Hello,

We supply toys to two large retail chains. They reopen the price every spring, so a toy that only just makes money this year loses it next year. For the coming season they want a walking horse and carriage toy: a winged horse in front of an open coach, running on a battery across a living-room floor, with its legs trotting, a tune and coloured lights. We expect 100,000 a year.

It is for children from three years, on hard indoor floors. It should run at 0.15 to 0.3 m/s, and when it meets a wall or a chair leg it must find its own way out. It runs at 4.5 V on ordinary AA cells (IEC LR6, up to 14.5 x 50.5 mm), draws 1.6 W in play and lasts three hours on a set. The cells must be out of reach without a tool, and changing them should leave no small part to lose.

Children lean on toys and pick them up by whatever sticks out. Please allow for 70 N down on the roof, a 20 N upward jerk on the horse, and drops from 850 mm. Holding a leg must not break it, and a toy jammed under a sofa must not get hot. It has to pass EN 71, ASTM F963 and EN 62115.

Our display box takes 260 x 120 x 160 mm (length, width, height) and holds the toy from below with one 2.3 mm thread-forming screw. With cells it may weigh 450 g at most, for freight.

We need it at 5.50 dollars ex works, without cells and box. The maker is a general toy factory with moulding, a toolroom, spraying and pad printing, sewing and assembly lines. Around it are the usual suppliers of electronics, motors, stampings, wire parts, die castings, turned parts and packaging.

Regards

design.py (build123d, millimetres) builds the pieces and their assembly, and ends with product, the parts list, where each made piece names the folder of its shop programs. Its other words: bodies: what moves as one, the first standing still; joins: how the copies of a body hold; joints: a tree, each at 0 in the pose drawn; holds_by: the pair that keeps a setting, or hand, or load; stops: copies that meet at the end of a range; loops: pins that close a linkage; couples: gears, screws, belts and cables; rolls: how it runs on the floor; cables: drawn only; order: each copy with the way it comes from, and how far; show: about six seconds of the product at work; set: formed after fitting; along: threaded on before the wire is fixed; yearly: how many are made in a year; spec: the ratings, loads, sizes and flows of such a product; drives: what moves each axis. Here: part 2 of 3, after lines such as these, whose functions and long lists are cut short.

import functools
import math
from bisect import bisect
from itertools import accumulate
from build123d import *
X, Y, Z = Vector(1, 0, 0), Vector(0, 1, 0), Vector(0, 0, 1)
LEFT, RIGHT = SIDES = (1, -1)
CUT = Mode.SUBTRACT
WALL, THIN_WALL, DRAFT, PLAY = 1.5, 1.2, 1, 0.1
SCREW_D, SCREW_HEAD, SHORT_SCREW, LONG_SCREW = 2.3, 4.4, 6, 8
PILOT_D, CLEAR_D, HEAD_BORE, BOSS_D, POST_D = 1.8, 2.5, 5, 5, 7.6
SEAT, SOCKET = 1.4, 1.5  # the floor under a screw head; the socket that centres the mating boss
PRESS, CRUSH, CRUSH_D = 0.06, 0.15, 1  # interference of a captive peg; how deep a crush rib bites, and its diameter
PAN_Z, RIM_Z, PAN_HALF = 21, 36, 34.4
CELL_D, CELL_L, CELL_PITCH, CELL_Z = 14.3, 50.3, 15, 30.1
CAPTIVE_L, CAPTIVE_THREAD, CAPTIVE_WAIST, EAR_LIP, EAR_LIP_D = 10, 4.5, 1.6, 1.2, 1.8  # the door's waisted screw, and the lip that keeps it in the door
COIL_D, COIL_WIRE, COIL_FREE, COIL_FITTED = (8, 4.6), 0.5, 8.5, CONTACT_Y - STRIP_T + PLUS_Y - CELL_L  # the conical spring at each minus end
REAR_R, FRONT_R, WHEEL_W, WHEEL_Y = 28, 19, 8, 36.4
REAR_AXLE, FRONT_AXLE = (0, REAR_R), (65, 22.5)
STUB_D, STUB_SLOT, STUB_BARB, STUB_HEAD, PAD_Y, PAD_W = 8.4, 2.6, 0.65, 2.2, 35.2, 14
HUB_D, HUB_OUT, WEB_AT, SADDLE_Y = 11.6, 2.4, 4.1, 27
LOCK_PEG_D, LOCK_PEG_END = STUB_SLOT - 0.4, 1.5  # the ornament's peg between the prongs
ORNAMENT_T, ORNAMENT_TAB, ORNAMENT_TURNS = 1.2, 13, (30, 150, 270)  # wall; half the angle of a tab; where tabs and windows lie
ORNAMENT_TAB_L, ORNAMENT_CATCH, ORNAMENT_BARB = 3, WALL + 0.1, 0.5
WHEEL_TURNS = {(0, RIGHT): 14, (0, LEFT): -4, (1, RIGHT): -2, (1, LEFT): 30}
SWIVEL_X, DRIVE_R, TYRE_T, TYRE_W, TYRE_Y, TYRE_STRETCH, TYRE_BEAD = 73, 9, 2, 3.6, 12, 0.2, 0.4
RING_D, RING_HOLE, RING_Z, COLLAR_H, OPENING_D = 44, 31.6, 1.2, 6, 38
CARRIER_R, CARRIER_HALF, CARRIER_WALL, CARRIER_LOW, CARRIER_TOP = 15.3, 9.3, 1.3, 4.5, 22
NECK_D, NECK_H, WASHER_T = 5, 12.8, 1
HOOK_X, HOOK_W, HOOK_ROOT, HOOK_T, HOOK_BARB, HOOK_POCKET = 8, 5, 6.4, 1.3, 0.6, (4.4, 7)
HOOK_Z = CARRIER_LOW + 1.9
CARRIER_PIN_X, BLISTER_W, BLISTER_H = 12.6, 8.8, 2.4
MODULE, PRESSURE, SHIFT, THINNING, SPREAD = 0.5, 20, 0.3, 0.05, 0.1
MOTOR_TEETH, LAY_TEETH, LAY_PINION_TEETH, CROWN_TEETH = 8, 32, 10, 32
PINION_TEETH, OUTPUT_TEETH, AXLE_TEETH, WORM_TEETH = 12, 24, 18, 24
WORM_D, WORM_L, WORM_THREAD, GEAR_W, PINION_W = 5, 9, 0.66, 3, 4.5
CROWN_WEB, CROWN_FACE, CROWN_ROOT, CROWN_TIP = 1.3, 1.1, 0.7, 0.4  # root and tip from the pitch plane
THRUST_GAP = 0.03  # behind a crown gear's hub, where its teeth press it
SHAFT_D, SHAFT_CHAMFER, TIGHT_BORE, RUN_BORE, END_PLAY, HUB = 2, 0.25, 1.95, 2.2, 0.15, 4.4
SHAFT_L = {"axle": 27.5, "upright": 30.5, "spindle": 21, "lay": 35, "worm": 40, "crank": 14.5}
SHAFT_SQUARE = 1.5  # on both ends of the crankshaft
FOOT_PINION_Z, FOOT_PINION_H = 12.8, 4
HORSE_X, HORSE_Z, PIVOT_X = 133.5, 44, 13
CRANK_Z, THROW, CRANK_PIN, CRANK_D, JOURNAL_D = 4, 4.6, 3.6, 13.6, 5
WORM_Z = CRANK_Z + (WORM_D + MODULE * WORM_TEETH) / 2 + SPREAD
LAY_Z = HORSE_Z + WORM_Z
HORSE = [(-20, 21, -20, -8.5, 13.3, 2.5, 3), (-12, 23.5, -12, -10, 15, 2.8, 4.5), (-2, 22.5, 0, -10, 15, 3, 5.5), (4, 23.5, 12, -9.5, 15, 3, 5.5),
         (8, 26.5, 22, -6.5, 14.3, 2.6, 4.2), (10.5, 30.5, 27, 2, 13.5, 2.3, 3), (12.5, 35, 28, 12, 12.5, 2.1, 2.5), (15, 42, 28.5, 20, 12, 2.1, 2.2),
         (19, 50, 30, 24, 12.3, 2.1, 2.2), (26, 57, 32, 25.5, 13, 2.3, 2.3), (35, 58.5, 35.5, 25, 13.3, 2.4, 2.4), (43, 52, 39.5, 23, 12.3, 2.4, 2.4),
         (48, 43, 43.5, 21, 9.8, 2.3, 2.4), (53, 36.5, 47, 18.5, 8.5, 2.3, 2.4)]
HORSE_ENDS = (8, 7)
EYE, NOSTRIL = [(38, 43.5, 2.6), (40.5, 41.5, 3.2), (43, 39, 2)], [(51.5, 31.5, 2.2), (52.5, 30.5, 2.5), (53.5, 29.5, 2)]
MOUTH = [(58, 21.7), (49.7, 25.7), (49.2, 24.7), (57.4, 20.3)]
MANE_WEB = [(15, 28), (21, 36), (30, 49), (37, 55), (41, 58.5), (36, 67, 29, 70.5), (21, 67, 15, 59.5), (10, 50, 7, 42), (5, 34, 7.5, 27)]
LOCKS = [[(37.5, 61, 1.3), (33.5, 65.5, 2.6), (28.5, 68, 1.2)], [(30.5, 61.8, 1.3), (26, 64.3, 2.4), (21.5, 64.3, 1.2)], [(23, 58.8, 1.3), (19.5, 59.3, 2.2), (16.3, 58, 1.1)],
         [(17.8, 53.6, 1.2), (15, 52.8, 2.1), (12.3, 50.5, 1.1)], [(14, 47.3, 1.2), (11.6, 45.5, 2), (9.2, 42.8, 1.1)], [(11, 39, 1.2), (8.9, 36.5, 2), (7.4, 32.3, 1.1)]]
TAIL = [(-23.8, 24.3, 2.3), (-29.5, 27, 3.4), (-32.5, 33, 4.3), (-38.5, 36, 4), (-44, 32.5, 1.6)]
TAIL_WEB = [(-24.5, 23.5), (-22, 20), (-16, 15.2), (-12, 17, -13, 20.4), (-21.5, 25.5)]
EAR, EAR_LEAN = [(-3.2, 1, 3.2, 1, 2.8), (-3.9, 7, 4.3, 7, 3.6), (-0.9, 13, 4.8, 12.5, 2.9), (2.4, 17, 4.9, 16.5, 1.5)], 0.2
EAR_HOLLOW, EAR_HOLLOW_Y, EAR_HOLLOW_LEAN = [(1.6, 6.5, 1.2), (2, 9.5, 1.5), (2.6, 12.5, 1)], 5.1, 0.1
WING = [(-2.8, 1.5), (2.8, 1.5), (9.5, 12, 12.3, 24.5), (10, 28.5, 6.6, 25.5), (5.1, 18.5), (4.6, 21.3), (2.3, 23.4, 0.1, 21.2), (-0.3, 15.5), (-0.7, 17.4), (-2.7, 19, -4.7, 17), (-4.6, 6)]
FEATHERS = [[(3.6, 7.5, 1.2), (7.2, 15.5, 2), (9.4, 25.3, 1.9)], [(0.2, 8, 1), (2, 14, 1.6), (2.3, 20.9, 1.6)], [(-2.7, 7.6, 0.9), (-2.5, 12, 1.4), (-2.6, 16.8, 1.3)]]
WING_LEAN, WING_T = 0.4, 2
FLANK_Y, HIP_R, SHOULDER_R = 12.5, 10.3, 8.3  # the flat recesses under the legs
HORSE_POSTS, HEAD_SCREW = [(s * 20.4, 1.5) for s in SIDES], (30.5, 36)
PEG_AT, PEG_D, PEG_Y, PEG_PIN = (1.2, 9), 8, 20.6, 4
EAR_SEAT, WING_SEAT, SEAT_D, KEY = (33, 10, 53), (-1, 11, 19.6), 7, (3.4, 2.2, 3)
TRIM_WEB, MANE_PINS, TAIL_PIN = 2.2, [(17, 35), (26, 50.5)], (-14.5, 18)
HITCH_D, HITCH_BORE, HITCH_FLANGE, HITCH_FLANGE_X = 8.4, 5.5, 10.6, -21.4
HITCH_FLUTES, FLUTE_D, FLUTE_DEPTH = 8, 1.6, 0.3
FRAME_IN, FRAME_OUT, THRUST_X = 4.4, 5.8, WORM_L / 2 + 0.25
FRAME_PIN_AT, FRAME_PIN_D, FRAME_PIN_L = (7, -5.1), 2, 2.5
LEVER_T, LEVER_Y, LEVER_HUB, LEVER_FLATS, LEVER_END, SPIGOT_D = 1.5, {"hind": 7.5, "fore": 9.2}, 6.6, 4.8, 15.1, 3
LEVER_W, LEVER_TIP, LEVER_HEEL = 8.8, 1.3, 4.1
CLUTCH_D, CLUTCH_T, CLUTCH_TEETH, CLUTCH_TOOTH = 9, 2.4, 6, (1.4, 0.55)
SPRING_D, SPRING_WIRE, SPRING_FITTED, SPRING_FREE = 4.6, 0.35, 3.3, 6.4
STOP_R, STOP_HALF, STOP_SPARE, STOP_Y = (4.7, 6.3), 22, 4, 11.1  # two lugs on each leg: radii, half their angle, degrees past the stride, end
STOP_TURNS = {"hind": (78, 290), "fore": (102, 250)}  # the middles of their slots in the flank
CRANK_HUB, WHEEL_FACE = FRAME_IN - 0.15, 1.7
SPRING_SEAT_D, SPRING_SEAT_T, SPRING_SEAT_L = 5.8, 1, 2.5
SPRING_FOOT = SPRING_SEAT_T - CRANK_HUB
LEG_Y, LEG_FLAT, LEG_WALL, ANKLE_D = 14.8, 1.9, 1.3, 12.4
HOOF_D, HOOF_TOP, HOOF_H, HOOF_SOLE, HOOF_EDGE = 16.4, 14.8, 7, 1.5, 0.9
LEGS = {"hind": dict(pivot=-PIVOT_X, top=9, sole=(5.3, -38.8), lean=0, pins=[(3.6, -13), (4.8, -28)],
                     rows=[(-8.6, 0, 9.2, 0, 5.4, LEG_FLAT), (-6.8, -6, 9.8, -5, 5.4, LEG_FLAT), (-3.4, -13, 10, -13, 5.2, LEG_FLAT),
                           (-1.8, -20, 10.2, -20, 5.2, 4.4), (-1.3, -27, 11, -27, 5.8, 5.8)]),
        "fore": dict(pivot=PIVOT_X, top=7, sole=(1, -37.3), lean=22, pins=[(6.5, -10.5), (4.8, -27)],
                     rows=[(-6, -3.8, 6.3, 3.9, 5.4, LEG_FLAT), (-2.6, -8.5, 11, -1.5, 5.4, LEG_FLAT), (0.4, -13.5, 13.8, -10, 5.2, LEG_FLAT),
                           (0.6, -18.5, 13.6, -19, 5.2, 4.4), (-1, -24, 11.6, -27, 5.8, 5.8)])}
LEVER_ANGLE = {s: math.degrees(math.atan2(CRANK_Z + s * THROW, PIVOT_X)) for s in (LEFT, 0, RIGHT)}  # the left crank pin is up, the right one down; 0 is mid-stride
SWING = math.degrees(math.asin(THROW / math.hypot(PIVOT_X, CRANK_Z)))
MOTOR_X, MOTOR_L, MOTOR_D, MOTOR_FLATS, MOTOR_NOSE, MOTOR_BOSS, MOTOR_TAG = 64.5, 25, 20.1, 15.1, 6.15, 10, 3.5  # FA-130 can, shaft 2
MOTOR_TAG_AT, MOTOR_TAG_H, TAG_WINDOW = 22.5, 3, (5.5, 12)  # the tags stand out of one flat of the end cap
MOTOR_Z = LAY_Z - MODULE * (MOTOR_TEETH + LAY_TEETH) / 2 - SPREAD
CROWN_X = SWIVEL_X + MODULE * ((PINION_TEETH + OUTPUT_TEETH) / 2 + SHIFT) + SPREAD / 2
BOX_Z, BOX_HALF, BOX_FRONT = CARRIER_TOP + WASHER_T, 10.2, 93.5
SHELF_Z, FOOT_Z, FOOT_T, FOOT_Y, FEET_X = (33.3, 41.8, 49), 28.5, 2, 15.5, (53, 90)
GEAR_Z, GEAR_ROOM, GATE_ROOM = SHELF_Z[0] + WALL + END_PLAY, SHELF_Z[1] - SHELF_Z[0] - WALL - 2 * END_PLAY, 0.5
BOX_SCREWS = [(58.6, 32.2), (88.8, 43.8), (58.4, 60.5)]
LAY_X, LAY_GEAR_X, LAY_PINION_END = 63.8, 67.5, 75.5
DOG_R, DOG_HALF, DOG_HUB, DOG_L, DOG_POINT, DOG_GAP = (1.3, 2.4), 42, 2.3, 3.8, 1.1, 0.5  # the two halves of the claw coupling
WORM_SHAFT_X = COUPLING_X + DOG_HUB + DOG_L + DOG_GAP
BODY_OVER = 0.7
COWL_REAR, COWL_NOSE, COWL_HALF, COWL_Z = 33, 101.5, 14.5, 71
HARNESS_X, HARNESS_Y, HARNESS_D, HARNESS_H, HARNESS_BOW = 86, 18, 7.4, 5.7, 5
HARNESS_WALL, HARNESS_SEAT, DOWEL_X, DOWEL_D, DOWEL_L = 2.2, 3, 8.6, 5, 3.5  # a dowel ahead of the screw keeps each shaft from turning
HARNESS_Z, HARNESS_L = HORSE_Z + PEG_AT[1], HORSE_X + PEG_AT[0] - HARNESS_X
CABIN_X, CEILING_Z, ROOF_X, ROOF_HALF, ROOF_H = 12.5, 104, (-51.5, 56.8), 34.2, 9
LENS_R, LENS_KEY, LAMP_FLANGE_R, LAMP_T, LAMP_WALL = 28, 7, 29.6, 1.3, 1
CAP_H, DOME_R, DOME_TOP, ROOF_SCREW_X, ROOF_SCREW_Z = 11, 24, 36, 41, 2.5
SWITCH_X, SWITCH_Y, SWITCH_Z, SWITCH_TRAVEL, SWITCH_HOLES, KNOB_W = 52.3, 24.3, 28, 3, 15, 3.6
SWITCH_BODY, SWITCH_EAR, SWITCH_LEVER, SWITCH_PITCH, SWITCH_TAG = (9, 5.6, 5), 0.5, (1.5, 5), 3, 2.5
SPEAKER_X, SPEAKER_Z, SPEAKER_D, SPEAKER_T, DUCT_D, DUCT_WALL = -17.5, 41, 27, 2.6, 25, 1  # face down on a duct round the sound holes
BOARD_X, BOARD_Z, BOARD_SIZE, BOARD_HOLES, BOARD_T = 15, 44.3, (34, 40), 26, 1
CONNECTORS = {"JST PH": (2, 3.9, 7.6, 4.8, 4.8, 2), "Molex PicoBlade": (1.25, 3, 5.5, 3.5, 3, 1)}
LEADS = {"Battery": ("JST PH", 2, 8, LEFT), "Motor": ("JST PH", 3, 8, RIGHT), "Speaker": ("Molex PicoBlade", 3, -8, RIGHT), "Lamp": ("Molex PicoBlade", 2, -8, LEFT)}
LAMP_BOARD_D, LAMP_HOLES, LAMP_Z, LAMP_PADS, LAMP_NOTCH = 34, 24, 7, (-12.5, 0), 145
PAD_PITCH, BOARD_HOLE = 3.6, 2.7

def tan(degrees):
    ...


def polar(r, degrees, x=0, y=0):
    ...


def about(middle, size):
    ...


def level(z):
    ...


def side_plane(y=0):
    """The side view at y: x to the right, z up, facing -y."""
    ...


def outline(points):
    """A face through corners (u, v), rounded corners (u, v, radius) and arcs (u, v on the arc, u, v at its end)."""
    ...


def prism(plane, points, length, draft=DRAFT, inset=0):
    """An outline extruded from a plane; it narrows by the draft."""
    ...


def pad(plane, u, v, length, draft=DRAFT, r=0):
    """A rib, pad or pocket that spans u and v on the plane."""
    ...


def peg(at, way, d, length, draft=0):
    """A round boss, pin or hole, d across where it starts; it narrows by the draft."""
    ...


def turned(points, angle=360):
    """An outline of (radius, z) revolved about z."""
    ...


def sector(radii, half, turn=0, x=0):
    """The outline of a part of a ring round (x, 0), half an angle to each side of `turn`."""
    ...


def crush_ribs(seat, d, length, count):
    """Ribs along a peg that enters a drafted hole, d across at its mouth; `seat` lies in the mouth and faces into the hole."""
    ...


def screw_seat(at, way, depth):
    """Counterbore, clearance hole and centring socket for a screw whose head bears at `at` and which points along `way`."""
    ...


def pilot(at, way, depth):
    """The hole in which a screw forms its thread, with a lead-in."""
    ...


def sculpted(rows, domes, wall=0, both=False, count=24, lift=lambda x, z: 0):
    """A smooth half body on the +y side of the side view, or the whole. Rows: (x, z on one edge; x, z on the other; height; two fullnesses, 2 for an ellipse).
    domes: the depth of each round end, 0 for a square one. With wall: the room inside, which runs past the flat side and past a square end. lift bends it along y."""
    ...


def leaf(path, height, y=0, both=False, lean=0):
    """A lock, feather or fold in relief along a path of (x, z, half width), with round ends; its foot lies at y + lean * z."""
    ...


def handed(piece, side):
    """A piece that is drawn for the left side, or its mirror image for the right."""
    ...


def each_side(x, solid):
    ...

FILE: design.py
def make_lamp_dome():
    """Stands on the lens, and shows above the roof"""
    foot, neck, r, t = WALL + LAMP_T, ROOF_H + CAP_H, DOME_R - 0.4, LAMP_WALL
    ball = (r * r + (DOME_TOP - neck) ** 2) / (2 * (DOME_TOP - neck))
    middle, rise = DOME_TOP - ball, math.degrees(math.acos(r / ball))
    with BuildPart() as dome:
        add(turned([(DOME_R - t, foot), (LAMP_FLANGE_R, foot), (LAMP_FLANGE_R, foot + LAMP_T), (DOME_R, foot + LAMP_T), (r, neck), (*polar(ball, 60, 0, middle), 0, DOME_TOP),
                    (0, DOME_TOP - t), (*polar(ball - t, 60, 0, middle), *polar(ball - t, rise, 0, middle))]))
    return dome.part


def ornament_tabs(r):
    """Three barbed tabs under the rim of an ornament of radius r; the rim twists beside each window as they pass."""
    inner, barb = r - ORNAMENT_T, r + ORNAMENT_BARB
    tab = turned([(inner, 0), (r, 0), (r, -ORNAMENT_CATCH), (barb, -ORNAMENT_CATCH), (barb, -ORNAMENT_CATCH - 0.3), (r - 0.1, -ORNAMENT_TAB_L), (inner, -ORNAMENT_TAB_L)], 2 * ORNAMENT_TAB)
    return [Rot(0, 0, turn - ORNAMENT_TAB) * tab for turn in ORNAMENT_TURNS]


def make_wheel(r, rim):
    """z runs outward from the inner edge of the tread."""
    seat, web, hub, bore = r - rim, WEB_AT + WALL, PAD_Y + 0.3 - WHEEL_Y, STUB_D / 2 + 0.15
    with BuildPart() as wheel:
        add(turned([(r - WALL, 0), (r, 0), (r - 0.15, WHEEL_W, 2.6), (seat + 0.05, WHEEL_W, 0.6), (seat, web), (HUB_D / 2, web), (HUB_D / 2 - 0.05, web + HUB_OUT), (bore, web + HUB_OUT), (bore + 0.08, hub + 0.6), (bore + 0.55, hub),
                    (HUB_D / 2, hub), (HUB_D / 2 + 0.1, WEB_AT), (seat + WALL - 0.1, WEB_AT), (seat + WALL, WHEEL_W - WALL), (r - WALL - 0.15, WHEEL_W - WALL, 0.8)]))
        slot = (seat - 0.3 - ORNAMENT_T - ORNAMENT_BARB, seat - 0.15)
        add([prism(level(WEB_AT), sector(slot, ORNAMENT_TAB + 0.6, turn), WALL, 0) for turn in ORNAMENT_TURNS], mode=CUT)
    return wheel.part


def ornament_height(r, rise, at, inset=0):
    """How high an ornament's dome stands over the wheel's web at a radius."""
    ball = (r * r + rise * rise) / (2 * rise)
    return WHEEL_W - WEB_AT - WALL + rise - ball + math.sqrt((ball - inset) ** 2 - at ** 2)


def ornament_dome(r, rise, inset):
    edge = r - max(inset, 0) - 0.1
    high = [ornament_height(r, rise, at, inset) for at in (edge, edge / 2, 0)]
    return turned([(0, 0), (edge + 0.1, 0), (edge, high[0]), (edge / 2, high[1], 0, high[2])])


def make_ornament(r, rise):
    """A tinted dome with three beaded oval windows, three drops and a gem; z from the wheel's web."""
    window_at, window = 0.62 * r, (0.23 * r, 0.36 * r)
    lock_peg = peg((0, 0, LOCK_PEG_END), Z, LOCK_PEG_D - 0.15, 2 * rise, -DRAFT)  # keeps the pin's prongs from closing
    with BuildPart() as beading:
        with BuildSketch(), PolarLocations(window_at, 3, ORNAMENT_TURNS[0]):
            Ellipse(window[0] + 1.1, window[1] + 1.1)
        extrude(amount=2 * rise)
        add(ornament_dome(r, rise, -0.6), mode=Mode.INTERSECT)
    with BuildPart() as ornament:
        add([ornament_dome(r, rise, 0), beading.part, Pos(0, 0, ornament_height(r, rise, 0) - 0.1 * r) * Solid.make_sphere(0.18 * r)])
        for turn in ORNAMENT_TURNS:
            head, tail = (Vector(*polar(f * r, turn + 60), ornament_height(r, rise, f * r) - 0.3) for f in (0.64, 0.24))
            add([Pos(head) * Solid.make_sphere(0.085 * r), peg(head, tail - head, 0.13 * r, (tail - head).length, 4)])
        add(ornament_dome(r, rise, ORNAMENT_T) - lock_peg, mode=CUT)
        with BuildSketch(), PolarLocations(window_at, 3, ORNAMENT_TURNS[0]):
            Ellipse(*window)
        extrude(amount=3 * rise, mode=CUT)
        add(ornament_tabs(r))
    return ornament.part


def make_guard_ring():
    top, r, bore = PAN_Z - RING_Z, RING_D / 2, RING_D / 2 - WALL
    with BuildPart() as ring:
        add(turned([(RING_HOLE / 2, 0), (r - top * tan(DRAFT), 0, 0.8), (r, top), (bore, top), (bore - (top - WALL) * tan(DRAFT), WALL, 0.5), (RING_HOLE / 2, WALL)]))
    return ring.part


def make_switch_knob():
    """z from the pan's underside."""
    with BuildPart() as knob:
        add([pad(level(WALL + 0.2), about(0, KNOB_W + 2.6), about(0, KNOB_W + 2), 1.3, 0, 0.5), pad(level(WALL + 0.2), about(0, KNOB_W), about(0, KNOB_W), -WALL - 2.7, r=0.6),
             pad(level(WALL + 1.5), about(0, KNOB_W + 0.6), about(0, KNOB_W + 0.6), 2.5)])
        add(pad(level(WALL + 4), about(0, SWITCH_LEVER[0] - PRESS), about(0, SWITCH_LEVER[0] - PRESS), -6, 0), mode=CUT)
    return knob.part


# The horse

@functools.cache
def horse_form(wall):
    return sculpted(HORSE, HORSE_ENDS, wall, count=44)


def recess_outline(leg):
    """The flat on the flank that a leg sweeps over."""
    x = LEGS[leg]["pivot"]
    if leg == "hind":
        return [(x - 25, -16), (x + 11.5, -16), (x + HIP_R, 0), (x, HIP_R, *polar(HIP_R, 150, x))]
    return [(x + 25, -16), (x + 25, -2), polar(SHOULDER_R, 70, x), (x - SHOULDER_R, 0, *polar(SHOULDER_R, 200, x)), (x - 4, -16)]


def horse_posts():
    """x and z of each screw, and where its post ends: on the leg frame, or at the seam."""
    return [(x, z, FRAME_OUT) for x, z in HORSE_POSTS] + [(*HEAD_SCREW, 0)]


def make_horse_half(side):
    seats, pins, web = (EAR_SEAT, WING_SEAT), (*MANE_PINS, TAIL_PIN), TRIM_WEB / 2 + 0.05
    with BuildPart() as room:
        add(horse_form(WALL))
        add([prism(side_plane(FLANK_Y - WALL), recess_outline(leg), -6, -DRAFT, -WALL) for leg in LEGS]
            + [peg((x, end, z), Y, POST_D, 16, -DRAFT) for x, z, end in horse_posts()]
            + [peg((x, web, z), Y, 4, 16, -DRAFT) for x, z in pins] + [peg((x, y - KEY[2] - 1.3, z), Y, SEAT_D - 0.6, 10, -DRAFT) for x, y, z in seats]
            + [peg((x, y - WALL, z), Y, SEAT_D + 3.1, 6, -5) for x, y, z in seats]
            + [prism(side_plane(), MOUTH, -12, -1.5, -WALL)] + [pad(side_plane(16), about(HITCH_FLANGE_X + x, WALL), (WORM_Z - 6.3, WORM_Z + 12), 16, 0.8) for x in (-0.7, 2)], mode=CUT)
    with BuildPart() as half:
        add([horse_form(0), *(peg((x, y, z), -Y, SEAT_D, y, -DRAFT) for x, y, z in seats), peg((PEG_AT[0], PEG_Y, PEG_AT[1]), -Y, PEG_D - 0.4, PEG_Y - FLANK_Y + 0.5, -1.5),
             leaf(EYE, 3.9, 9.3), leaf(NOSTRIL, 4.2, 4.4)])
        add([prism(side_plane(), MOUTH, -12, -1.5), *(prism(side_plane(FLANK_Y), recess_outline(leg), -6, -12) for leg in LEGS)] + [peg((x, y, z), Y, SEAT_D + 0.8, 6, -5) for x, y, z in seats], mode=CUT)
        add(room.part, mode=CUT)
        holes = [peg((PEG_AT[0], PEG_Y, PEG_AT[1]), -Y, PEG_PIN, 5.3, DRAFT), peg((HITCH_FLANGE_X + 4, 0, WORM_Z), -X, HITCH_D + PLAY, 14)]
        holes += [pad(side_plane(y), about(x, KEY[0] + PLAY), about(z, KEY[1] + PLAY), KEY[2], 0) for x, y, z in seats]
        holes += [peg((leg["pivot"], FLANK_Y - WALL, 0), Y, *size) for leg in LEGS.values() for size in ((LEVER_HUB + 0.25, WALL), (LEVER_HUB + 0.65, 0.3, 45))]
        holes += [prism(side_plane(FLANK_Y), sector((STOP_R[0] - 0.2, STOP_R[1] + 0.2), STOP_HALF + SWING + STOP_SPARE, turn, LEGS[leg]["pivot"]), WALL + 1.2, 0) for leg in LEGS for turn in STOP_TURNS[leg]]
        holes += [prism(side_plane(web), edge, 2, 0, -PLAY) for edge in (MANE_WEB, TAIL_WEB)]
        if side == RIGHT:
            holes += [hole for x, z, end in horse_posts() for hole in screw_seat((x, end + SOCKET + SEAT, z), -Y, 14)] + [peg((x, 0, z), Y, 2.2, 5, DRAFT) for x, z in pins]
        add(holes, mode=CUT)
        if side == LEFT:  # its bosses reach across into the right half's sockets
            add([peg((x, -end - SOCKET, z), Y, BOSS_D - 0.3, 2 * end + SOCKET, -DRAFT) for x, z, end in horse_posts()] + [peg((x, web, z), -Y, 2, web + 3) for x, z in pins])
            add([pilot((x, -end - SOCKET, z), Y, LONG_SCREW - 0.7 if end else 12) for x, z, end in horse_posts()]
                + [peg((x, LONG_SCREW - FRAME_OUT, z), Y, 2.6, 14, -2) for x, z in HORSE_POSTS], mode=CUT)
    return handed(half.part, side)


def leg_rows(leg, shell):
    """The rows of the outer (0) or inner (1) shell, down to the round ankle inside the hoof."""
    sizes = LEGS[leg]
    ankle = [polar(h, 90 - sizes["lean"], *sizes["sole"]) for h in (HOOF_H + 0.5, (HOOF_H + HOOF_SOLE) / 2, HOOF_SOLE)]
    rows = [(*r[:4], r[4 + shell], *[3.5 if r[4 + shell] == LEG_FLAT else 2.4] * 2) for r in sizes["rows"]]
    return rows + [(*polar(-ANKLE_D / 2, -sizes["lean"], *c), *polar(ANKLE_D / 2, -sizes["lean"], *c), ANKLE_D / 2, 2, 2) for c in ankle]


def lever_turn(leg, side):
    """The way a leg's lever points, in the side view."""
    return LEVER_ANGLE[side] if leg == "hind" else 180 - LEVER_ANGLE[side]


def flats_outline(grow=0):
    """The square that keys a leg to its lever."""
    half = LEVER_FLATS / 2 + grow
    return [(u * half, v * half, 0.35) for u, v in ((-1, -1), (1, -1), (1, 1), (-1, 1))]


@functools.cache
def outer_leg(leg):
    rows, domes, pins = leg_rows(leg, 0), (LEGS[leg]["top"], 0), LEGS[leg]["pins"]
    with BuildPart() as shell:
        add(sculpted(rows, domes))
        with BuildPart(mode=CUT):
            add(sculpted(rows, domes, LEG_WALL))
            add([peg((x, 0.1, z), Y, 4, 8, -DRAFT) for x, z in pins], mode=CUT)
        add([peg((x, 0, z), Y, 2, 3.5) for x, z in pins], mode=CUT)
    return shell.part


@functools.cache
def inner_leg(leg):
    """Flat where it lies on the flank, with a keyed socket for its lever and two lugs that stop it when it is forced; hollow below the belly."""
    rows, pins = leg_rows(leg, 1), LEGS[leg]["pins"]
    with BuildPart() as shell:
        add(sculpted(rows, (LEGS[leg]["top"], 0)))
        with BuildPart(mode=CUT):
            add(sculpted(rows[3:], (3, 0), LEG_WALL, count=14))
            add(peg((pins[1][0], 0, pins[1][1]), Y, 3.4, 8, -DRAFT), mode=CUT)
        add([peg((x, 0.8, z), -Y, 2 - PLAY, 3.6) for x, z in pins] + [peg((0, 0.5, 0), -Y, LEVER_HUB + 2.4, LEVER_END - LEG_Y + SEAT + 0.5, 3)])
        add([prism(side_plane(0.6), sector(STOP_R, STOP_HALF, turn + lever_turn(leg, LEFT) - lever_turn(leg, 0)), STOP_Y + 0.6 - LEG_Y, 0) for turn in STOP_TURNS[leg]])
        add([Rot(0, -lever_turn(leg, LEFT), 0) * prism(side_plane(LEG_Y - LEVER_END), flats_outline(PLAY / 2), -4, 0), peg((0, 0, 0), -Y, CLEAR_D, 4)], mode=CUT)
    return shell.part


def make_outer_leg(leg, side):
    return handed(outer_leg(leg), side)


def make_inner_leg(leg, side):
    return handed(inner_leg(leg), -side)


def make_hoof():
    bore = ANKLE_D / 2 + 0.05
    with BuildPart() as hoof:
        add(turned([(0, 0), (HOOF_D / 2 + 0.1, 0, HOOF_EDGE), (HOOF_TOP / 2, HOOF_H, 0.5), (bore + 0.1, HOOF_H), (bore, HOOF_SOLE), (0, HOOF_SOLE)]))
        add([peg((*polar(4, turn), HOOF_H + 5.2), (*polar(1, turn), 0), 12, HOOF_D) for turn in range(30, 360, 60)], mode=CUT)  # the wavy edge of the fetlock hair
    return hoof.part


def make_mane():
    with BuildPart() as mane:
        add(prism(side_plane(TRIM_WEB / 2), MANE_WEB, TRIM_WEB, 0))
        add([leaf(lock, 2.9, both=True) for lock in LOCKS])
        add([peg((x, -TRIM_WEB, z), Y, 2.1, 2 * TRIM_WEB) for x, z in MANE_PINS], mode=CUT)
    return mane.part


def make_tail():
    with BuildPart() as tail:
        add([leaf(TAIL, 2.9, both=True), prism(side_plane(TRIM_WEB / 2), TAIL_WEB, TRIM_WEB, 0)])
        add(peg((TAIL_PIN[0], -TRIM_WEB, TAIL_PIN[1]), Y, 2.1, 2 * TRIM_WEB), mode=CUT)
    return tail.part


def keyed_root():
    """The round root of an ear or wing, with the key that is bonded into the horse"""
    return [peg((0, 0, 0), Y, SEAT_D, 2.6, 1.5), pad(side_plane(), about(0, KEY[0]), about(0, KEY[1]), KEY[2] - 0.2, 0)]


def make_ear(side):
    with BuildPart() as ear:
        add([sculpted(EAR, (2, 1.8), count=16, lift=lambda x, z: 0.6 + EAR_LEAN * z), *keyed_root()])
        add(leaf(EAR_HOLLOW, 1.2, EAR_HOLLOW_Y, both=True, lean=EAR_HOLLOW_LEAN), mode=CUT)
    return handed(ear.part, side)


def make_wing(side):
    """A blade that leans outward, with three feathers in relief."""
    foot = -WING_LEAN * SEAT_D / 2
    blade = [(0.3, 0), (0.3, (0.3 - foot) / WING_LEAN), (foot + 32 * WING_LEAN, 32), (foot + 32 * WING_LEAN + WING_T, 32), (0.3 + WING_T, (0.3 - foot) / WING_LEAN), (0.3 + WING_T, 0)]
    with BuildPart() as wing:
        add(prism(side_plane(-5), WING, -25, 0))
        add(prism(Plane.YZ.offset(-10), blade, 30, 0), mode=Mode.INTERSECT)
        add(keyed_root())
        add([leaf(feather, 1.4, foot + WING_T - 0.4, lean=WING_LEAN) for feather in FEATHERS])
    return handed(wing.part, side)


def harness_bow(x, z=0):
    """The shaft bows out from the coachman's box, round the horse's hip, and in to its girth."""
    out, back = (min(max(t, 0), 1) for t in ((x - 4) / 19, (x - 28) / (HARNESS_L - 28)))
    return HARNESS_BOW * out * out * (3 - 2 * out) - (HARNESS_Y + HARNESS_BOW - PEG_Y - 0.2) * back * back * (3 - 2 * back)


def make_harness_shaft():
    """Drawn for the left side; turned over, it serves the right."""
    rows = [(x, d / 2, x, -d / 2, HARNESS_H, 2.6, 2.6) for x, d in ((0, 9), (5, 8.4), (12, HARNESS_D), (30, HARNESS_D), (HARNESS_L, HARNESS_D))]
    with BuildPart() as shaft:
        add(sculpted(rows, (4.5, 5), count=30, lift=harness_bow))
        add(sculpted([(x, HARNESS_D / 2, x, -HARNESS_D / 2, *rows[0][4:]) for x in (DOWEL_X + 6, 30, HARNESS_L - 6)], (4.5, 4.5), HARNESS_WALL, lift=harness_bow), mode=CUT)
        mouth = Plane((HARNESS_L, PEG_Y - HARNESS_Y, 0), X, -Y)
        add([peg(mouth.origin + Y * 5, -Y, PEG_PIN - PLAY + 10 * tan(DRAFT), 9.8, DRAFT), peg((DOWEL_X, -DOWEL_L, 0), Y, DOWEL_D, DOWEL_L + 4, -0.6)])
        add(crush_ribs(mouth, PEG_PIN, 4.5, 4))
        add([peg((0, HARNESS_SEAT, 0), Y, HEAD_BORE, 8, -DRAFT), peg((0, -1, 0), Y, CLEAR_D, 6)], mode=CUT)
    return shaft.part


def make_hitch_tube():
    """Fluted outside; a web inside steadies the worm shaft beside its coupling. z runs rearward from the flange in the horse's rump."""
    length, r, inner = HORSE_X + HITCH_FLANGE_X - COWL_NOSE + 5, HITCH_D / 2, HITCH_BORE / 2
    web, hole = HORSE_X + HITCH_FLANGE_X - WORM_SHAFT_X - DOG_HUB - 0.5, RUN_BORE / 2 + PLAY
    with BuildPart() as tube:
        add(turned([(inner + 0.2, -2.7), (r, -2.7), (r, -1.3), (HITCH_FLANGE / 2, -1.3), (HITCH_FLANGE / 2, 0), (r, 0), (r - 0.15, length - 0.4), (r - 0.35, length), (inner + 0.1, length),
                    (inner, web), (hole, web), (hole, web - 0.9), (hole + 0.4, web - 1.3), (inner, web - 1.3)]))
        add([Rot(0, 0, 360 * (k + 0.5) / HITCH_FLUTES) * peg((r + FLUTE_D / 2 - FLUTE_DEPTH, 0, 2), (-tan(0.6), 0, 1), FLUTE_D, length) for k in range(HITCH_FLUTES)], mode=CUT)
    return tube.part



def involute(angle):
    return math.tan(angle) - angle


def tooth_angle(count, shift, r):
    """Half the angle that a tooth takes up at a radius, in degrees."""
    pressure = math.radians(PRESSURE)
    there = math.acos(min(MODULE * count / 2 * math.cos(pressure) / r, 1))
    return math.degrees((math.pi / 2 + 2 * shift * math.tan(pressure) - THINNING / MODULE) / count + involute(pressure) - involute(there))


def spur(count, shift, z0, z1):
    """Involute teeth from z0 to z1, the first on +x."""
    pitch = MODULE * count / 2
    root, tip = pitch + (shift - 1.25) * MODULE, pitch + (shift + 0.95) * MODULE
    low = max(root, polar(pitch, PRESSURE)[0])
    points = []
    for k in range(count):
        up, down = ([polar(r, 360 * k / count + s * tooth_angle(count, shift, r)) for r in (root, low, (low + tip) / 2, tip)] for s in (-1, 1))
        points += [up[0], *up[1:2] * (low > root), (*up[2], *up[3]), down[3], (*down[2], *down[1]), *down[:1] * (low > root)]
    return prism(level(z0), points, z1 - z0, 0)


def crown(count, pinion):
    """Crown teeth on their web. z = 0 is the back of the web, and a gap lies on +x. Each end of a tooth is the rack that would roll on the pinion there."""
    pitch, small, ends = MODULE * count / 2, MODULE * pinion / 2, []
    for r in (pitch, pitch + CROWN_FACE):
        rolls = small * r / pitch
        slope = math.tan(math.acos(min(polar(small, PRESSURE)[0] / rolls, 0.95)))
        half = math.pi * r / count - rolls * math.radians(tooth_angle(pinion, SHIFT, rolls)) - THINNING
        tip = max(half - (rolls - small + CROWN_TIP - SPREAD) * slope, 0.08)
        root = min(tip + (CROWN_ROOT + CROWN_TIP) * slope, 0.75)
        ends.append(Wire.make_polygon([(r, -root, CROWN_WEB), (r, root, CROWN_WEB), (r, tip, CROWN_WEB + CROWN_ROOT + CROWN_TIP), (r, -tip, CROWN_WEB + CROWN_ROOT + CROWN_TIP)]))
    tooth = Solid.make_loft(ends, ruled=True)
    return [peg((0, 0, 0), Z, 2 * (pitch + CROWN_FACE + PLAY), CROWN_WEB), *(Rot(0, 0, 360 * (k + 0.5) / count) * tooth for k in range(count))]


def bore(z0, z1, d=TIGHT_BORE):
    """A shaft's bore, with a lead-in at each end."""
    r = d / 2
    return turned([(0, z0), (r + 0.15, z0), (r, z0 + 0.3), (r, z1 - 0.3), (r + 0.15, z1), (0, z1)])


def make_motor_pinion():
    with BuildPart() as pinion:
        add(spur(MOTOR_TEETH, SHIFT, 0, PINION_W))
        add(bore(0, PINION_W + 1), mode=CUT)
    return pinion.part


def make_lay_gear():
    """z from the face of the large wheel."""
    start, end = MOTOR_X + WALL + PLAY + GATE_ROOM - LAY_GEAR_X, LAY_PINION_END - LAY_GEAR_X
    with BuildPart() as gear:
        add([peg((0, 0, start), Z, HUB, -start), spur(LAY_TEETH, -SHIFT, 0, GEAR_W), spur(LAY_PINION_TEETH, SHIFT, GEAR_W, end)])
        add([bore(start, end), turned([(HUB / 2, 0), (6, 0), (5.9, 1.4), (HUB / 2, 1.4)])], mode=CUT)
    return gear.part


def crown_back(pinion):
    """From a pinion's axis to the back of its crown gear's web."""
    return MODULE * pinion / 2 + SPREAD + CROWN_ROOT + CROWN_WEB


def make_crown_gear():
    """Its hub stands on the top shelf, which the draft lowers toward the seam."""
    d = HUB + 0.6
    hub = LAY_Z - crown_back(LAY_PINION_TEETH) - (SHELF_Z[2] + WALL - (BOX_HALF - d / 2) * tan(DRAFT)) - THRUST_GAP
    with BuildPart() as gear:
        add([*crown(CROWN_TEETH, LAY_PINION_TEETH), peg((0, 0, -hub), Z, d, hub + CROWN_WEB + 1)])
        add(bore(-hub, CROWN_WEB + 1), mode=CUT)
    return gear.part


def make_step_pinion():
    with BuildPart() as pinion:
        add([spur(PINION_TEETH, SHIFT, *about(GEAR_ROOM / 2, PINION_W)), peg((0, 0, GATE_ROOM), Z, HUB, GEAR_ROOM - GATE_ROOM)])
        add(bore(GATE_ROOM, GEAR_ROOM), mode=CUT)
    return pinion.part


def make_output_gear():
    """Its wide lower hub stands on the shelf round the carrier's neck, and so holds the swivel in."""
    low, high, top = *about(GEAR_ROOM / 2, GEAR_W), GEAR_ROOM - GATE_ROOM
    with BuildPart() as gear:
        add([spur(OUTPUT_TEETH, 0, low, high), peg((0, 0, 0), Z, NECK_D + 2, low), peg((0, 0, high), Z, HUB, top - high)])
        add(bore(0, top), mode=CUT)
    return gear.part


def make_foot_pinion():
    with BuildPart() as pinion:
        add([spur(PINION_TEETH, SHIFT, 0, GEAR_W), peg((0, 0, GEAR_W), Z, HUB, FOOT_PINION_H - GEAR_W)])
        add(bore(0, FOOT_PINION_H), mode=CUT)
    return pinion.part


def make_axle_crown():
    hub = CARRIER_HALF - CARRIER_WALL - THRUST_GAP - crown_back(PINION_TEETH)
    with BuildPart() as gear:
        add([*crown(AXLE_TEETH, PINION_TEETH), peg((0, 0, -hub), Z, HUB, hub + CROWN_WEB + 2)])
        add(bore(-hub, CROWN_WEB + 2), mode=CUT)
    return gear.part


def make_coupling():
    """One half of the claw coupling. Its play takes up the misalignment of horse and gearbox, and lets the horse slide off."""
    end, wide = DOG_HUB + DOG_L, polar(DOG_R[1], DOG_HALF)[1] + PLAY
    point = [(-wide, 0), (wide, 0), (wide, end - DOG_POINT), (0, end), (-wide, end - DOG_POINT)]  # pointed claws turn each other aside as they meet
    claw = prism(level(DOG_HUB), sector(DOG_R, DOG_HALF), DOG_L + 1, 0) & prism(Plane.YZ, point, 2 * DOG_R[1], 0)
    with BuildPart() as half:
        add([peg((0, 0, 0), Z, 2 * DOG_R[1] + PLAY, DOG_HUB), *each_side(0, claw)])
        add(bore(0, DOG_HUB), mode=CUT)
    return half.part


def make_worm():
    """One start, right hand; z from its middle, where the groove lies on +x."""
    lead, r = math.pi * MODULE, WORM_D / 2
    root, tip, half = r - 1.25 * MODULE, r + MODULE, (lead - WORM_THREAD) / 2
    groove = Plane.XZ * outline([(u, s * (half + (u - r) * tan(PRESSURE))) for u, s in ((root, -1), (tip + 0.05, -1), (tip + 0.05, 1), (root, 1))])
    turn = Solid.sweep(groove, Wire([Edge.make_helix(lead, lead, r)]), is_frenet=True)
    with BuildPart() as worm:
        add(Rot(0, 0, 90) * peg((0, 0, -WORM_L / 2), Z, 2 * tip, WORM_L))
        for k in range(-4, 4):
            add(Pos(0, 0, k * lead) * turn, mode=CUT)
        add(bore(-WORM_L / 2, WORM_L / 2), mode=CUT)
    return worm.part


def clutch_teeth(z, grow=0):
    """V teeth that stand down from z on a ring."""
    (wide, high), (inner, outer) = CLUTCH_TOOTH, (2.4 - grow, CLUTCH_D / 2 - 0.3 + grow)
    tooth = prism(Plane.YZ.offset(inner), [(-wide / 2, z), (-0.1, z - high - grow / 3), (0.1, z - high - grow / 3), (wide / 2, z)], outer - inner, 0)
    return [Rot(0, 0, 360 * k / CLUTCH_TEETH) * tooth for k in range(CLUTCH_TEETH)]


def make_worm_wheel():
    """Runs free on the crankshaft: the spring presses its notches onto the clutch disc's teeth. z from its middle."""
    with BuildPart() as wheel:
        add(spur(WORM_TEETH, 0, -WHEEL_FACE, WHEEL_FACE))
        add([peg((0, 0, -WHEEL_FACE), Z, RUN_BORE, 2 * WHEEL_FACE), peg((0, 0, -WHEEL_FACE), Z, SPRING_D + 0.5, SPRING_FITTED + SPRING_FOOT + WHEEL_FACE),
             *clutch_teeth(WHEEL_FACE, 0.15)], mode=CUT)
    return wheel.part

def make_clutch_disc():
    with BuildPart() as disc:
        add([peg((0, 0, 0), Z, CLUTCH_D, WALL), peg((0, 0, WALL), Z, HUB + 1.6, CLUTCH_T - WALL), *clutch_teeth(0)])
        add(bore(0, CLUTCH_T), mode=CUT)
    return disc.part


def make_spring_seat():
    """Pressed on the crankshaft, it loads the spring and makes the clutch one unit; its nose leads the spring."""
    with BuildPart() as seat:
        add([peg((0, 0, 0), Z, SPRING_SEAT_D, SPRING_SEAT_T), peg((0, 0, SPRING_SEAT_T), Z, SPRING_D - 2 * SPRING_WIRE - PLAY, SPRING_SEAT_L - SPRING_SEAT_T, DRAFT)])
        add(bore(0, SPRING_SEAT_L), mode=CUT)
    return seat.part


def make_clutch_spring():
    with BuildPart() as spring:
        add(peg((0, 0, 0), Z, SPRING_D, SPRING_FITTED))
        add(peg((0, 0, 0), Z, SPRING_D - 2 * SPRING_WIRE, SPRING_FITTED), mode=CUT)
    return spring.part


def make_shaft(name):
    """Steel wire, knurled where gears and wheels are pressed on."""
    with BuildPart() as shaft:
        Cylinder(SHAFT_D / 2, SHAFT_L[name], align=(Align.CENTER, Align.CENTER, Align.MIN))
        chamfer(shaft.edges().filter_by(GeomType.CIRCLE), SHAFT_CHAMFER)
    return shaft.part


# The leg drive in the horse; cranks and levers have z outward from the centre plane

def make_crankshaft():
    """A square on each end sets the cranks half a turn apart, and its shoulder stops them."""
    length, end = SHAFT_L["crank"], SHAFT_L["crank"] / 2 - CRANK_HUB
    with BuildPart() as shaft:
        add(make_shaft("crank"))
        with BuildSketch(level(0), level(length - end)):
            Circle(SHAFT_D)
            Rectangle(SHAFT_SQUARE, SHAFT_SQUARE, mode=CUT)
        extrude(amount=end, mode=CUT)
    return shaft.part


def make_crank():
    start, disc, face, end = CRANK_HUB, FRAME_OUT + 0.2, LEVER_Y["hind"] - 0.2, FLANK_Y - WALL - 0.2
    r, square = CRANK_PIN / 2, about(0, SHAFT_SQUARE - PRESS)
    with BuildPart() as crank:
        add([peg((0, 0, start), Z, JOURNAL_D, disc - start), peg((0, 0, disc), Z, CRANK_D, face - disc),
             Pos(THROW, 0, 0) * turned([(0, disc), (r + 0.2, disc), (r + 0.2, face), (r, face + 0.2), (r, end - 0.4), (r - 0.4, end), (0, end)])])
        add([pad(level(start), square, square, face - start, 0), pad(level(start + 0.3), square, square, -0.3, -30)], mode=CUT)
    return crank.part


def make_lever(leg):
    """A slotted arm on +x for the crank pin, a spigot for the frame, and a hub with a square for the leg."""
    reach, r, slot, shoulder = math.hypot(PIVOT_X, CRANK_Z), LEVER_HUB / 2, CRANK_PIN / 2 + PLAY, FRAME_OUT + 0.2
    near, far, key = reach - THROW - 0.15, reach + THROW + 0.15, LEG_Y - LEG_FLAT
    half, tip = [(0, r - PLAY), (near - 3, LEVER_W / 2, 6), (reach + 0.5, LEVER_W / 2, 6)], slot + LEVER_TIP
    arm = [*half, polar(tip, 75, far), (far + tip, 0, *polar(tip, -75, far)), *((x, -y, *more) for x, y, *more in half[::-1])]
    with BuildPart() as lever:
        with BuildSketch(level(LEVER_Y[leg])):
            add(outline(arm))
            with Locations((reach, 0)):
                SlotCenterToCenter(far - near, 2 * slot, mode=CUT)
        extrude(amount=LEVER_T)
        with BuildSketch(level(LEVER_Y[leg])):  # a heel against the flank takes a pull on the leg
            add(outline(arm))
            Circle(LEVER_HEEL, mode=Mode.INTERSECT)
        extrude(amount=LEVER_Y["fore"] + LEVER_T - LEVER_Y[leg])
        add([turned([(0, FRAME_IN), (SPIGOT_D / 2 - 0.3, FRAME_IN), (SPIGOT_D / 2, FRAME_IN + 0.3), (SPIGOT_D / 2, shoulder), (r, shoulder), (r, key - 0.3), (r - 0.3, key), (0, key)]),
             prism(level(key), flats_outline(), LEVER_END - key, 0) & peg((0, 0, LEVER_END), -Z, LEVER_FLATS + 0.6, LEVER_END - key + 1, -45)])
        add(pilot((0, 0, LEVER_END), -Z, LEVER_END - shoulder - 1.2), mode=CUT)
    return lever.part


def make_leg_frame():
    """One side plate with its half of the walls; turned half round, it is the other, and each presses its pin into the other's hole."""
    (x, z), (pin_x, pin_z), r = HORSE_POSTS[0], FRAME_PIN_AT, (FRAME_PIN_D + PRESS) / 2
    half = [(16, -4), (x + 1.7, z - 3.3), (x + 3.7, z, x + 0.7, z + 3.7), (THRUST_X + 1.4, 10.4), (THRUST_X + 1.4, WORM_Z + 4.8)]
    back = [(-half[4][0], half[4][1]), (-half[3][0], half[3][1]), (-x - 0.7, z + 3.7), (-x - 3.7, z, -x - 1.7, z - 3.3), (-16, -4)]
    room = [(x - 4.2, -2.8), (x - 4.2, 5.4), (THRUST_X, 9.5), (THRUST_X, WORM_Z + 3.5)]
    with BuildPart() as frame:
        add([prism(side_plane(), half + back, -FRAME_OUT), *(peg((s * pin_x, 0, pin_z), Y, FRAME_PIN_D + 2.4, FRAME_OUT, DRAFT) for s in SIDES),
             Location(Plane((pin_x, 0, pin_z), z_dir=-Y)) * turned([(0, 0), (r, 0), (r, FRAME_PIN_L - 0.4), (r - 0.3, FRAME_PIN_L), (0, FRAME_PIN_L)])])
        add([peg((-pin_x, 0, pin_z), Y, FRAME_PIN_D, FRAME_OUT), peg((pin_x, 1.2, pin_z), Y, FRAME_PIN_D, FRAME_OUT)], mode=CUT)
        add([prism(side_plane(), room + [(-u, v) for u, v in room[::-1]], -FRAME_IN), peg((0, 0, CRANK_Z), Y, JOURNAL_D + 0.2, FRAME_OUT),
             peg((-PIVOT_X, 0, WORM_Z), X, RUN_BORE, 2 * PIVOT_X), *(peg((s * PIVOT_X, 0, 0), Y, SPIGOT_D + 0.2, FRAME_OUT) for s in SIDES),
             *(peg((u, 0, v), Y, BOSS_D + 0.2, FRAME_OUT, 0.5) for u, v in HORSE_POSTS)], mode=CUT)
    return frame.part


# The drive unit. Carrier and cover have z from the floor, on the swivel's axis.

def carrier_outline():
    x = math.sqrt(CARRIER_R ** 2 - CARRIER_HALF ** 2)
    return [(x, -CARRIER_HALF), (CARRIER_R, 0, x, CARRIER_HALF), (-x, CARRIER_HALF), (-CARRIER_R, 0, -x, -CARRIER_HALF)]


def hook_sides():
    return pad(level(CARRIER_TOP - WALL), about(HOOK_X, HOOK_ROOT), about(0, HOOK_ROOT), CARRIER_LOW + WALL - CARRIER_TOP, 3)


def make_carrier():
    under, face = CARRIER_TOP - WALL, HOOK_X + 0.3
    hook = [(face - HOOK_T - 0.4, under), (face - HOOK_T, CARRIER_LOW + 0.2), (face - 0.3, CARRIER_LOW + 0.2), (face + HOOK_BARB, HOOK_Z - 0.4), (face + HOOK_BARB, HOOK_Z - 0.05), (face, HOOK_Z - 0.05), (face - 0.15, under)]
    with BuildPart() as carrier:
        add(prism(level(DRIVE_R), carrier_outline(), under - DRIVE_R, -0.8))
        add(prism(level(DRIVE_R), carrier_outline(), under - DRIVE_R, 0.8, CARRIER_WALL), mode=CUT)
        add([peg((0, 0, under), Z, OPENING_D - 1.2, WALL), peg((0, 0, CARRIER_TOP), Z, NECK_D, NECK_H - PLAY, DRAFT),
             peg((0, 0, under), -Z, NECK_D + 0.4, under - FOOT_PINION_Z - FOOT_PINION_H - END_PLAY, DRAFT),
             *(peg((s * CARRIER_PIN_X, 0, DRIVE_R), Z, 3.6, under - DRIVE_R, -DRAFT) for s in SIDES), *each_side(0, prism(side_plane(HOOK_W), hook, 2 * HOOK_W, 0) & hook_sides())])
        add([peg((0, 0, FOOT_PINION_Z), Z, RUN_BORE, SHAFT_L["upright"]), peg((0, -CARRIER_R, DRIVE_R), Y, RUN_BORE, 2 * CARRIER_R),
             *(peg((s * CARRIER_PIN_X, 0, DRIVE_R), Z, 1.7, 9, DRAFT) for s in SIDES), *each_side(0, pad(level(under), (face - 0.15, face + 2.3), about(0, HOOK_ROOT), WALL, 0))], mode=CUT)
    return carrier.part


def make_carrier_cover():
    floor, face, (pocket_l, pocket_w) = CARRIER_LOW + CARRIER_WALL, HOOK_X + 0.3, HOOK_POCKET
    with BuildPart() as cover:
        add([prism(level(DRIVE_R), carrier_outline(), CARRIER_LOW - DRIVE_R), pad(level(CARRIER_LOW), about(0, BLISTER_W), (1.2, CARRIER_HALF - 0.1), -BLISTER_H)])
        add(prism(level(DRIVE_R), carrier_outline(), floor - DRIVE_R, inset=CARRIER_WALL), mode=CUT)
        add([*each_side(0, pad(level(floor), about(HOOK_X, pocket_l + 2), about(0, pocket_w + 2), HOOK_Z + 1.2 - floor)),
             *(peg((s * CARRIER_PIN_X, 0, floor), Z, 3.6, DRIVE_R - floor, DRAFT) for s in SIDES), *(peg((s * CARRIER_PIN_X, 0, DRIVE_R), Z, 1.6, 2.5) for s in SIDES)])
        add([*each_side(0, pad(level(CARRIER_LOW), about(HOOK_X, pocket_l), about(0, pocket_w), HOOK_Z - CARRIER_LOW)),
             *each_side(0, pad(level(HOOK_Z), (face - HOOK_T - HOOK_BARB - 0.1, face + 0.05), about(0, HOOK_W + 0.3), 2, 0)),
             peg((0, 2.4, DRIVE_R), Y, MODULE * AXLE_TEETH + 2 * CROWN_FACE + 0.7, CARRIER_HALF - CARRIER_WALL - 2.6), peg((0, -CARRIER_R, DRIVE_R), Y, RUN_BORE, 2 * CARRIER_R)], mode=CUT)
    return cover.part


def make_drive_wheel():
    """z outward from the middle of its tyre, which a bead keeps on."""
    r, half, hub = DRIVE_R - TYRE_T + TYRE_STRETCH, TYRE_W / 2, CARRIER_HALF + 0.25 - TYRE_Y
    with BuildPart() as wheel:
        add(turned([(0, hub), (HUB / 2, hub), (HUB / 2, 0.4 - half + 1), (r - 1.2, 0.4 - half + 1), (r - 1.15, -half), (r, -half), (r, -0.6), (r + TYRE_BEAD, 0), (r, 0.6),
                    (r, half - 0.3), (r - 0.3, half), (r - 1.15, half), (r - 1.2, half - 1), (HUB / 2, half - 1), (HUB / 2, half), (0, half)]))
        add(bore(hub, half), mode=CUT)
    return wheel.part


def make_tyre():
    r, half = DRIVE_R - TYRE_T, TYRE_W / 2
    with BuildPart() as tyre:
        add(turned([(r, -half), (DRIVE_R, -half, 1), (DRIVE_R, half, 1), (r, half), (r, 0.6), (r + TYRE_BEAD, 0), (r, -0.6)]))
    return tyre.part


def tag_window(height):
    """The opening over the motor's end cap, for its tags and leads; it also lets the warm air out."""
    return pad(side_plane(), about(MOTOR_X - MOTOR_TAG_AT + 0.5, TAG_WINDOW[0]), (MOTOR_Z, MOTOR_Z + height), -TAG_WINDOW[1] / 2, 4)


def make_gearbox_half(side):
    """Split on the centre plane, so that each shaft runs in two half-round saddles"""
    rear, low, high, deep = MOTOR_X - MOTOR_L - WALL - 0.35, *about(MOTOR_Z, MOTOR_FLATS + 0.45), BOX_HALF + WALL
    back, top, wall = FEET_X[0] - 3.5, LAY_Z + 10.2, MOTOR_X + PLAY
    edge = [(rear, low - WALL), (back, low - WALL), (back, BOX_Z), (BOX_FRONT, BOX_Z), (BOX_FRONT, LAY_Z + 4), (LAY_PINION_END + 3, LAY_Z + 4), (LAY_PINION_END - 1.5, top),
            (back + 4.1, top), (back + 4.1, high + WALL), (rear, high + WALL)]
    ribs = [((back, wall + 1), (low - WALL, low)), ((back, wall + 1), (high, high + WALL)), ((wall, wall + WALL), (BOX_Z, top)),
            ((LAY_PINION_END, LAY_PINION_END + WALL), (LAY_Z - 1.8, top)),  # carries the lay shaft beside its pinion, and stops it forward
            *(((wall if k < 2 else SWIVEL_X + 4, BOX_FRONT), (z, z + WALL)) for k, z in enumerate(SHELF_Z))]
    with BuildPart() as room:
        add(prism(side_plane(), edge, -BOX_HALF, inset=WALL))
        add([pad(side_plane(BOX_HALF), (x[0] - PLAY * (x[1] - x[0] > 2), x[1]), z, BOX_HALF) for x, z in ribs]
            + [peg((x, 0, z), Y, POST_D, BOX_HALF, -DRAFT) for x, z in BOX_SCREWS], mode=CUT)
    with BuildPart() as half:
        add([prism(side_plane(), edge, -deep), *(pad(side_plane(deep - 1), about(x, 6.4), (FOOT_Z, FOOT_Z + FOOT_T), deep - FOOT_Y - 4, 0.5) for x in FEET_X)])
        add(room.part, mode=CUT)
        holes = [peg((rear - 1, 0, MOTOR_Z), X, MOTOR_BOSS + 0.2, 4), peg((wall - 1, 0, MOTOR_Z), X, MOTOR_NOSE + PLAY, 4), peg((wall - 1, 0, LAY_Z), X, RUN_BORE, BOX_FRONT - wall + 2),
                 peg((SWIVEL_X, 0, BOX_Z - 1), Z, NECK_D + 0.2, SHELF_Z[0] + WALL - BOX_Z + 2, DRAFT), peg((SWIVEL_X, 0, SHELF_Z[1] - 1), Z, RUN_BORE, 4),
                 *(peg((CROWN_X, 0, z - 1), Z, RUN_BORE + 0.5 * (k == 1), 4) for k, z in enumerate(SHELF_Z))]
        holes += [tag_window(MOTOR_FLATS)] + [prism(level(FOOT_Z - 1), [(x + 1.3, FOOT_Y + 5), (x - 1.3, FOOT_Y + 5), (x - 1.2, FOOT_Y), (x, FOOT_Y - 1.2, x + 1.2, FOOT_Y)], 4, 0) for x in FEET_X]
        if side == RIGHT:
            holes += [hole for x, z in BOX_SCREWS for hole in screw_seat((x, SOCKET + SEAT, z), -Y, deep)]
        add(holes, mode=CUT)
        if side == LEFT:
            add([peg((x, -SOCKET, z), Y, BOSS_D, SOCKET) for x, z in BOX_SCREWS])
            add([pilot((x, -SOCKET, z), Y, BOX_HALF + SOCKET) for x, z in BOX_SCREWS], mode=CUT)
    return handed(half.part, side)


# Boards

def make_sound_board():
    with BuildPart() as board:
        with BuildSketch():
            Rectangle(*BOARD_SIZE)
            with GridLocations(BOARD_HOLES, 0, 2, 1):
                Circle(BOARD_HOLE / 2, mode=CUT)
        extrude(amount=BOARD_T)
    return board.part


def make_lamp_board():
    with BuildPart() as board:
        with BuildSketch():
            Circle(LAMP_BOARD_D / 2)
            with GridLocations(0, LAMP_HOLES, 1, 2):
                Circle(BOARD_HOLE / 2, mode=CUT)
        extrude(amount=BOARD_T)
    return board.part


# Bought parts

def make_screw(length, captive=False):
    """A pan head screw for plastics; the captive one has a waist and a blunt end."""
    r, head, waist, end = SCREW_D / 2, SCREW_HEAD / 2, CAPTIVE_WAIST / 2, CAPTIVE_THREAD - length
    shank = [(waist, -length), (r, 0.6 - length), (r, end), (waist, end), (waist, 0)] if captive else [(0.25, -length), (r, 1.84 - length), (r, 0)]
    with BuildPart() as screw:
        add(turned([(0, -length), *shank, (head, 0), (head, 1.1), (head - 0.3, 1.6, head - 0.75, 1.9), (0, 1.9)]))
        add([Rot(0, 0, turn) * prism(side_plane(0.25), [(-1.2, 1.9), (-0.4, 0.7), (0.4, 0.7), (1.2, 1.9)], 0.5, 0) for turn in (0, 90)], mode=CUT)
    return screw.part


def make_washer(bore_d, d, thick):
    with BuildPart() as washer:
        add(turned([(bore_d / 2, 0), (d / 2, 0), (d / 2, thick), (bore_d / 2, thick)]))
    return washer.part


def make_cell():
    r = CELL_D / 2
    with BuildPart() as cell:
        add(turned([(0, 0), (r, 0, 0.4), (r, CELL_L - 1.2, 0.4), (2.55, CELL_L - 1.2), (2.55, CELL_L), (0, CELL_L)]))
    return cell.part


def make_cell_spring():
    base, top = COIL_D[0] / 2, COIL_D[1] / 2
    with BuildPart() as spring:
        add(turned([(base - COIL_WIRE, 0), (base, 0), (top, COIL_FITTED), (top - COIL_WIRE, COIL_FITTED)]))
    return spring.part


def make_socket(lead):
    """y points out of its mouth, z up from the board; the slot in its roof takes the plug's key."""
    pitch, width, depth, height, enters, _ = CONNECTORS[LEADS[lead][0]]
    width += pitch * (LEADS[lead][1] - 1)
    with BuildPart() as socket:
        add(pad(level(0), about(0, width), (-depth, 0), height, 0))
        add([pad(level(0.5), about(0, width - 1), (-enters, 0), height - 1, 0), pad(level(0.5), about(0, width - 2.4), (0.5 - enters, 0), height, 0)], mode=CUT)
    return socket.part


def make_plug(lead):
    """Crimped on its lead, and locked by friction; it lies as its socket does."""
    pitch, width, _, height, enters, out = CONNECTORS[LEADS[lead][0]]
    width += pitch * (LEADS[lead][1] - 1)
    with BuildPart() as plug:
        add([pad(level(0.5), about(0, width - 1 + PRESS), (-enters, 0), height - 1, 0), pad(level(0.5), about(0, width - 2.6), (0.7 - enters, 0), height - 0.6, 0),
             pad(level(0.2), about(0, width), (0, out), height - 0.3, 0)])
    return plug.part


def make_motor():
    """The can of a 130-size motor, with its bosses and two solder tags; z from its front face."""
    with BuildPart() as can:
        with BuildSketch():
            Circle(MOTOR_D / 2)
            Rectangle(MOTOR_FLATS, MOTOR_D, mode=Mode.INTERSECT)
        extrude(amount=-MOTOR_L)
        add([peg((0, 0, 0), Z, MOTOR_NOSE, 1.6), peg((0, 0, -MOTOR_L), -Z, MOTOR_BOSS, 2),
             *(pad(level(-MOTOR_TAG_AT - 0.2), (0, MOTOR_FLATS / 2 + MOTOR_TAG_H), about(s * MOTOR_TAG, 1.6), 0.4, 0) for s in SIDES)])
        add(peg((0, 0, -MOTOR_L), Z, SHAFT_D + PLAY, MOTOR_L + 2), mode=CUT)
    return can.part


def make_motor_rotor():
    with BuildPart() as rotor:
        add(peg((0, 0, PLAY - MOTOR_L), Z, SHAFT_D, MOTOR_L + 9.5 - PLAY))
        chamfer(rotor.edges().sort_by(Axis.Z)[-1], SHAFT_CHAMFER)
    return rotor.part


def make_switch():
    """A slide switch with mounting ears and three tags; z from the face of the ears, the lever pointing down."""
    length, width, height = SWITCH_BODY
    with BuildPart() as switch:
        add([pad(level(0), about(0, SWITCH_HOLES + 4.6), about(0, width), SWITCH_EAR, 0), pad(level(0), about(0, length), about(0, width), height, 0),
             *(pad(level(height), about(k * SWITCH_PITCH, 0.4), about(0, 1.4), SWITCH_TAG, 0) for k in (-1, 0, 1))])
        add([pad(level(0), about(0, SWITCH_LEVER[0] + SWITCH_TRAVEL), about(0, SWITCH_LEVER[0] + 0.2), 1, 0), pad(level(1), about(0, SWITCH_TRAVEL + 4.2), about(0, 3.2), 2.2, 0),
             *(peg((s * SWITCH_HOLES / 2, 0, 0), Z, CLEAR_D, SWITCH_EAR) for s in SIDES)], mode=CUT)
    return switch.part


def make_switch_slider():
    size, length = SWITCH_LEVER
    with BuildPart() as slider:
        add([pad(level(-length), about(0, size), about(0, size), length + 1.1, 0), pad(level(1.1), about(0, 4), about(0, 3), 2, 0)])
    return slider.part


def make_speaker():
    """z from the front of its frame toward the magnet."""
    r = SPEAKER_D / 2
    with BuildPart() as speaker:
        add(turned([(0, 0.6), (4, 1.4), (r - 2, 0.5), (r - 2, 0), (r, 0), (r, SPEAKER_T), (r - 3, SPEAKER_T), (7, SPEAKER_T + 1.2), (7, SPEAKER_T + 3.4), (0, SPEAKER_T + 3.4)]))
        add(pad(level(SPEAKER_T), (8.3, 10.7), about(0, 8), 1.4, 0))  # the strip with its two solder pads
    return speaker.part


# Where the pieces lie

def place(at, way, toward=None, turn=0):
    """Puts a piece's z along `way` and its x along `toward`, then turns it about z."""
    return Location(Plane(at, x_dir=toward, z_dir=way)) * Rot(0, 0, turn)


HORSE_AT, ROOF_AT, SWIVEL_AT = Pos(HORSE_X, 0, HORSE_Z), Pos(CABIN_X, 0, CEILING_Z), Pos(SWIVEL_X, 0, 0)
CRANK_AT = HORSE_AT * place((0, 0, CRANK_Z), Y, Z)


def leg_at(leg, side):
    return HORSE_AT * Pos(LEGS[leg]["pivot"], side * LEG_Y, 0) * Rot(0, lever_turn(leg, LEFT) - lever_turn(leg, side), 0)


def lever_at(leg, side):
    along = polar(1, lever_turn(leg, side))
    return HORSE_AT * place((LEGS[leg]["pivot"], 0, 0), Y * side, (along[0], 0, along[1]))


def wheel_at(axle, side):
    x, z = (REAR_AXLE, FRONT_AXLE)[axle]
    return place((x, side * WHEEL_Y, z), Y * side, -X * side, WHEEL_TURNS[axle, side])


def trim_at(side):
    """The trim leans with the draft of the body's side."""
    return Pos(0, side * (PAN_HALF + BODY_OVER), RIM_Z) * Rot(side * DRAFT, 0, 0) * Pos(0, 0, -RIM_Z)


def socket_at(lead):
    """The mouth lies in a short edge of the board."""
    *_, x, side = LEADS[lead]
    return Pos(BOARD_X + x, side * BOARD_SIZE[1] / 2, BOARD_Z + BOARD_T) * Rot(0, 0, 90 - 90 * side)


def seat_at(seat, side):
    return HORSE_AT * Pos(seat[0], side * seat[1], seat[2])
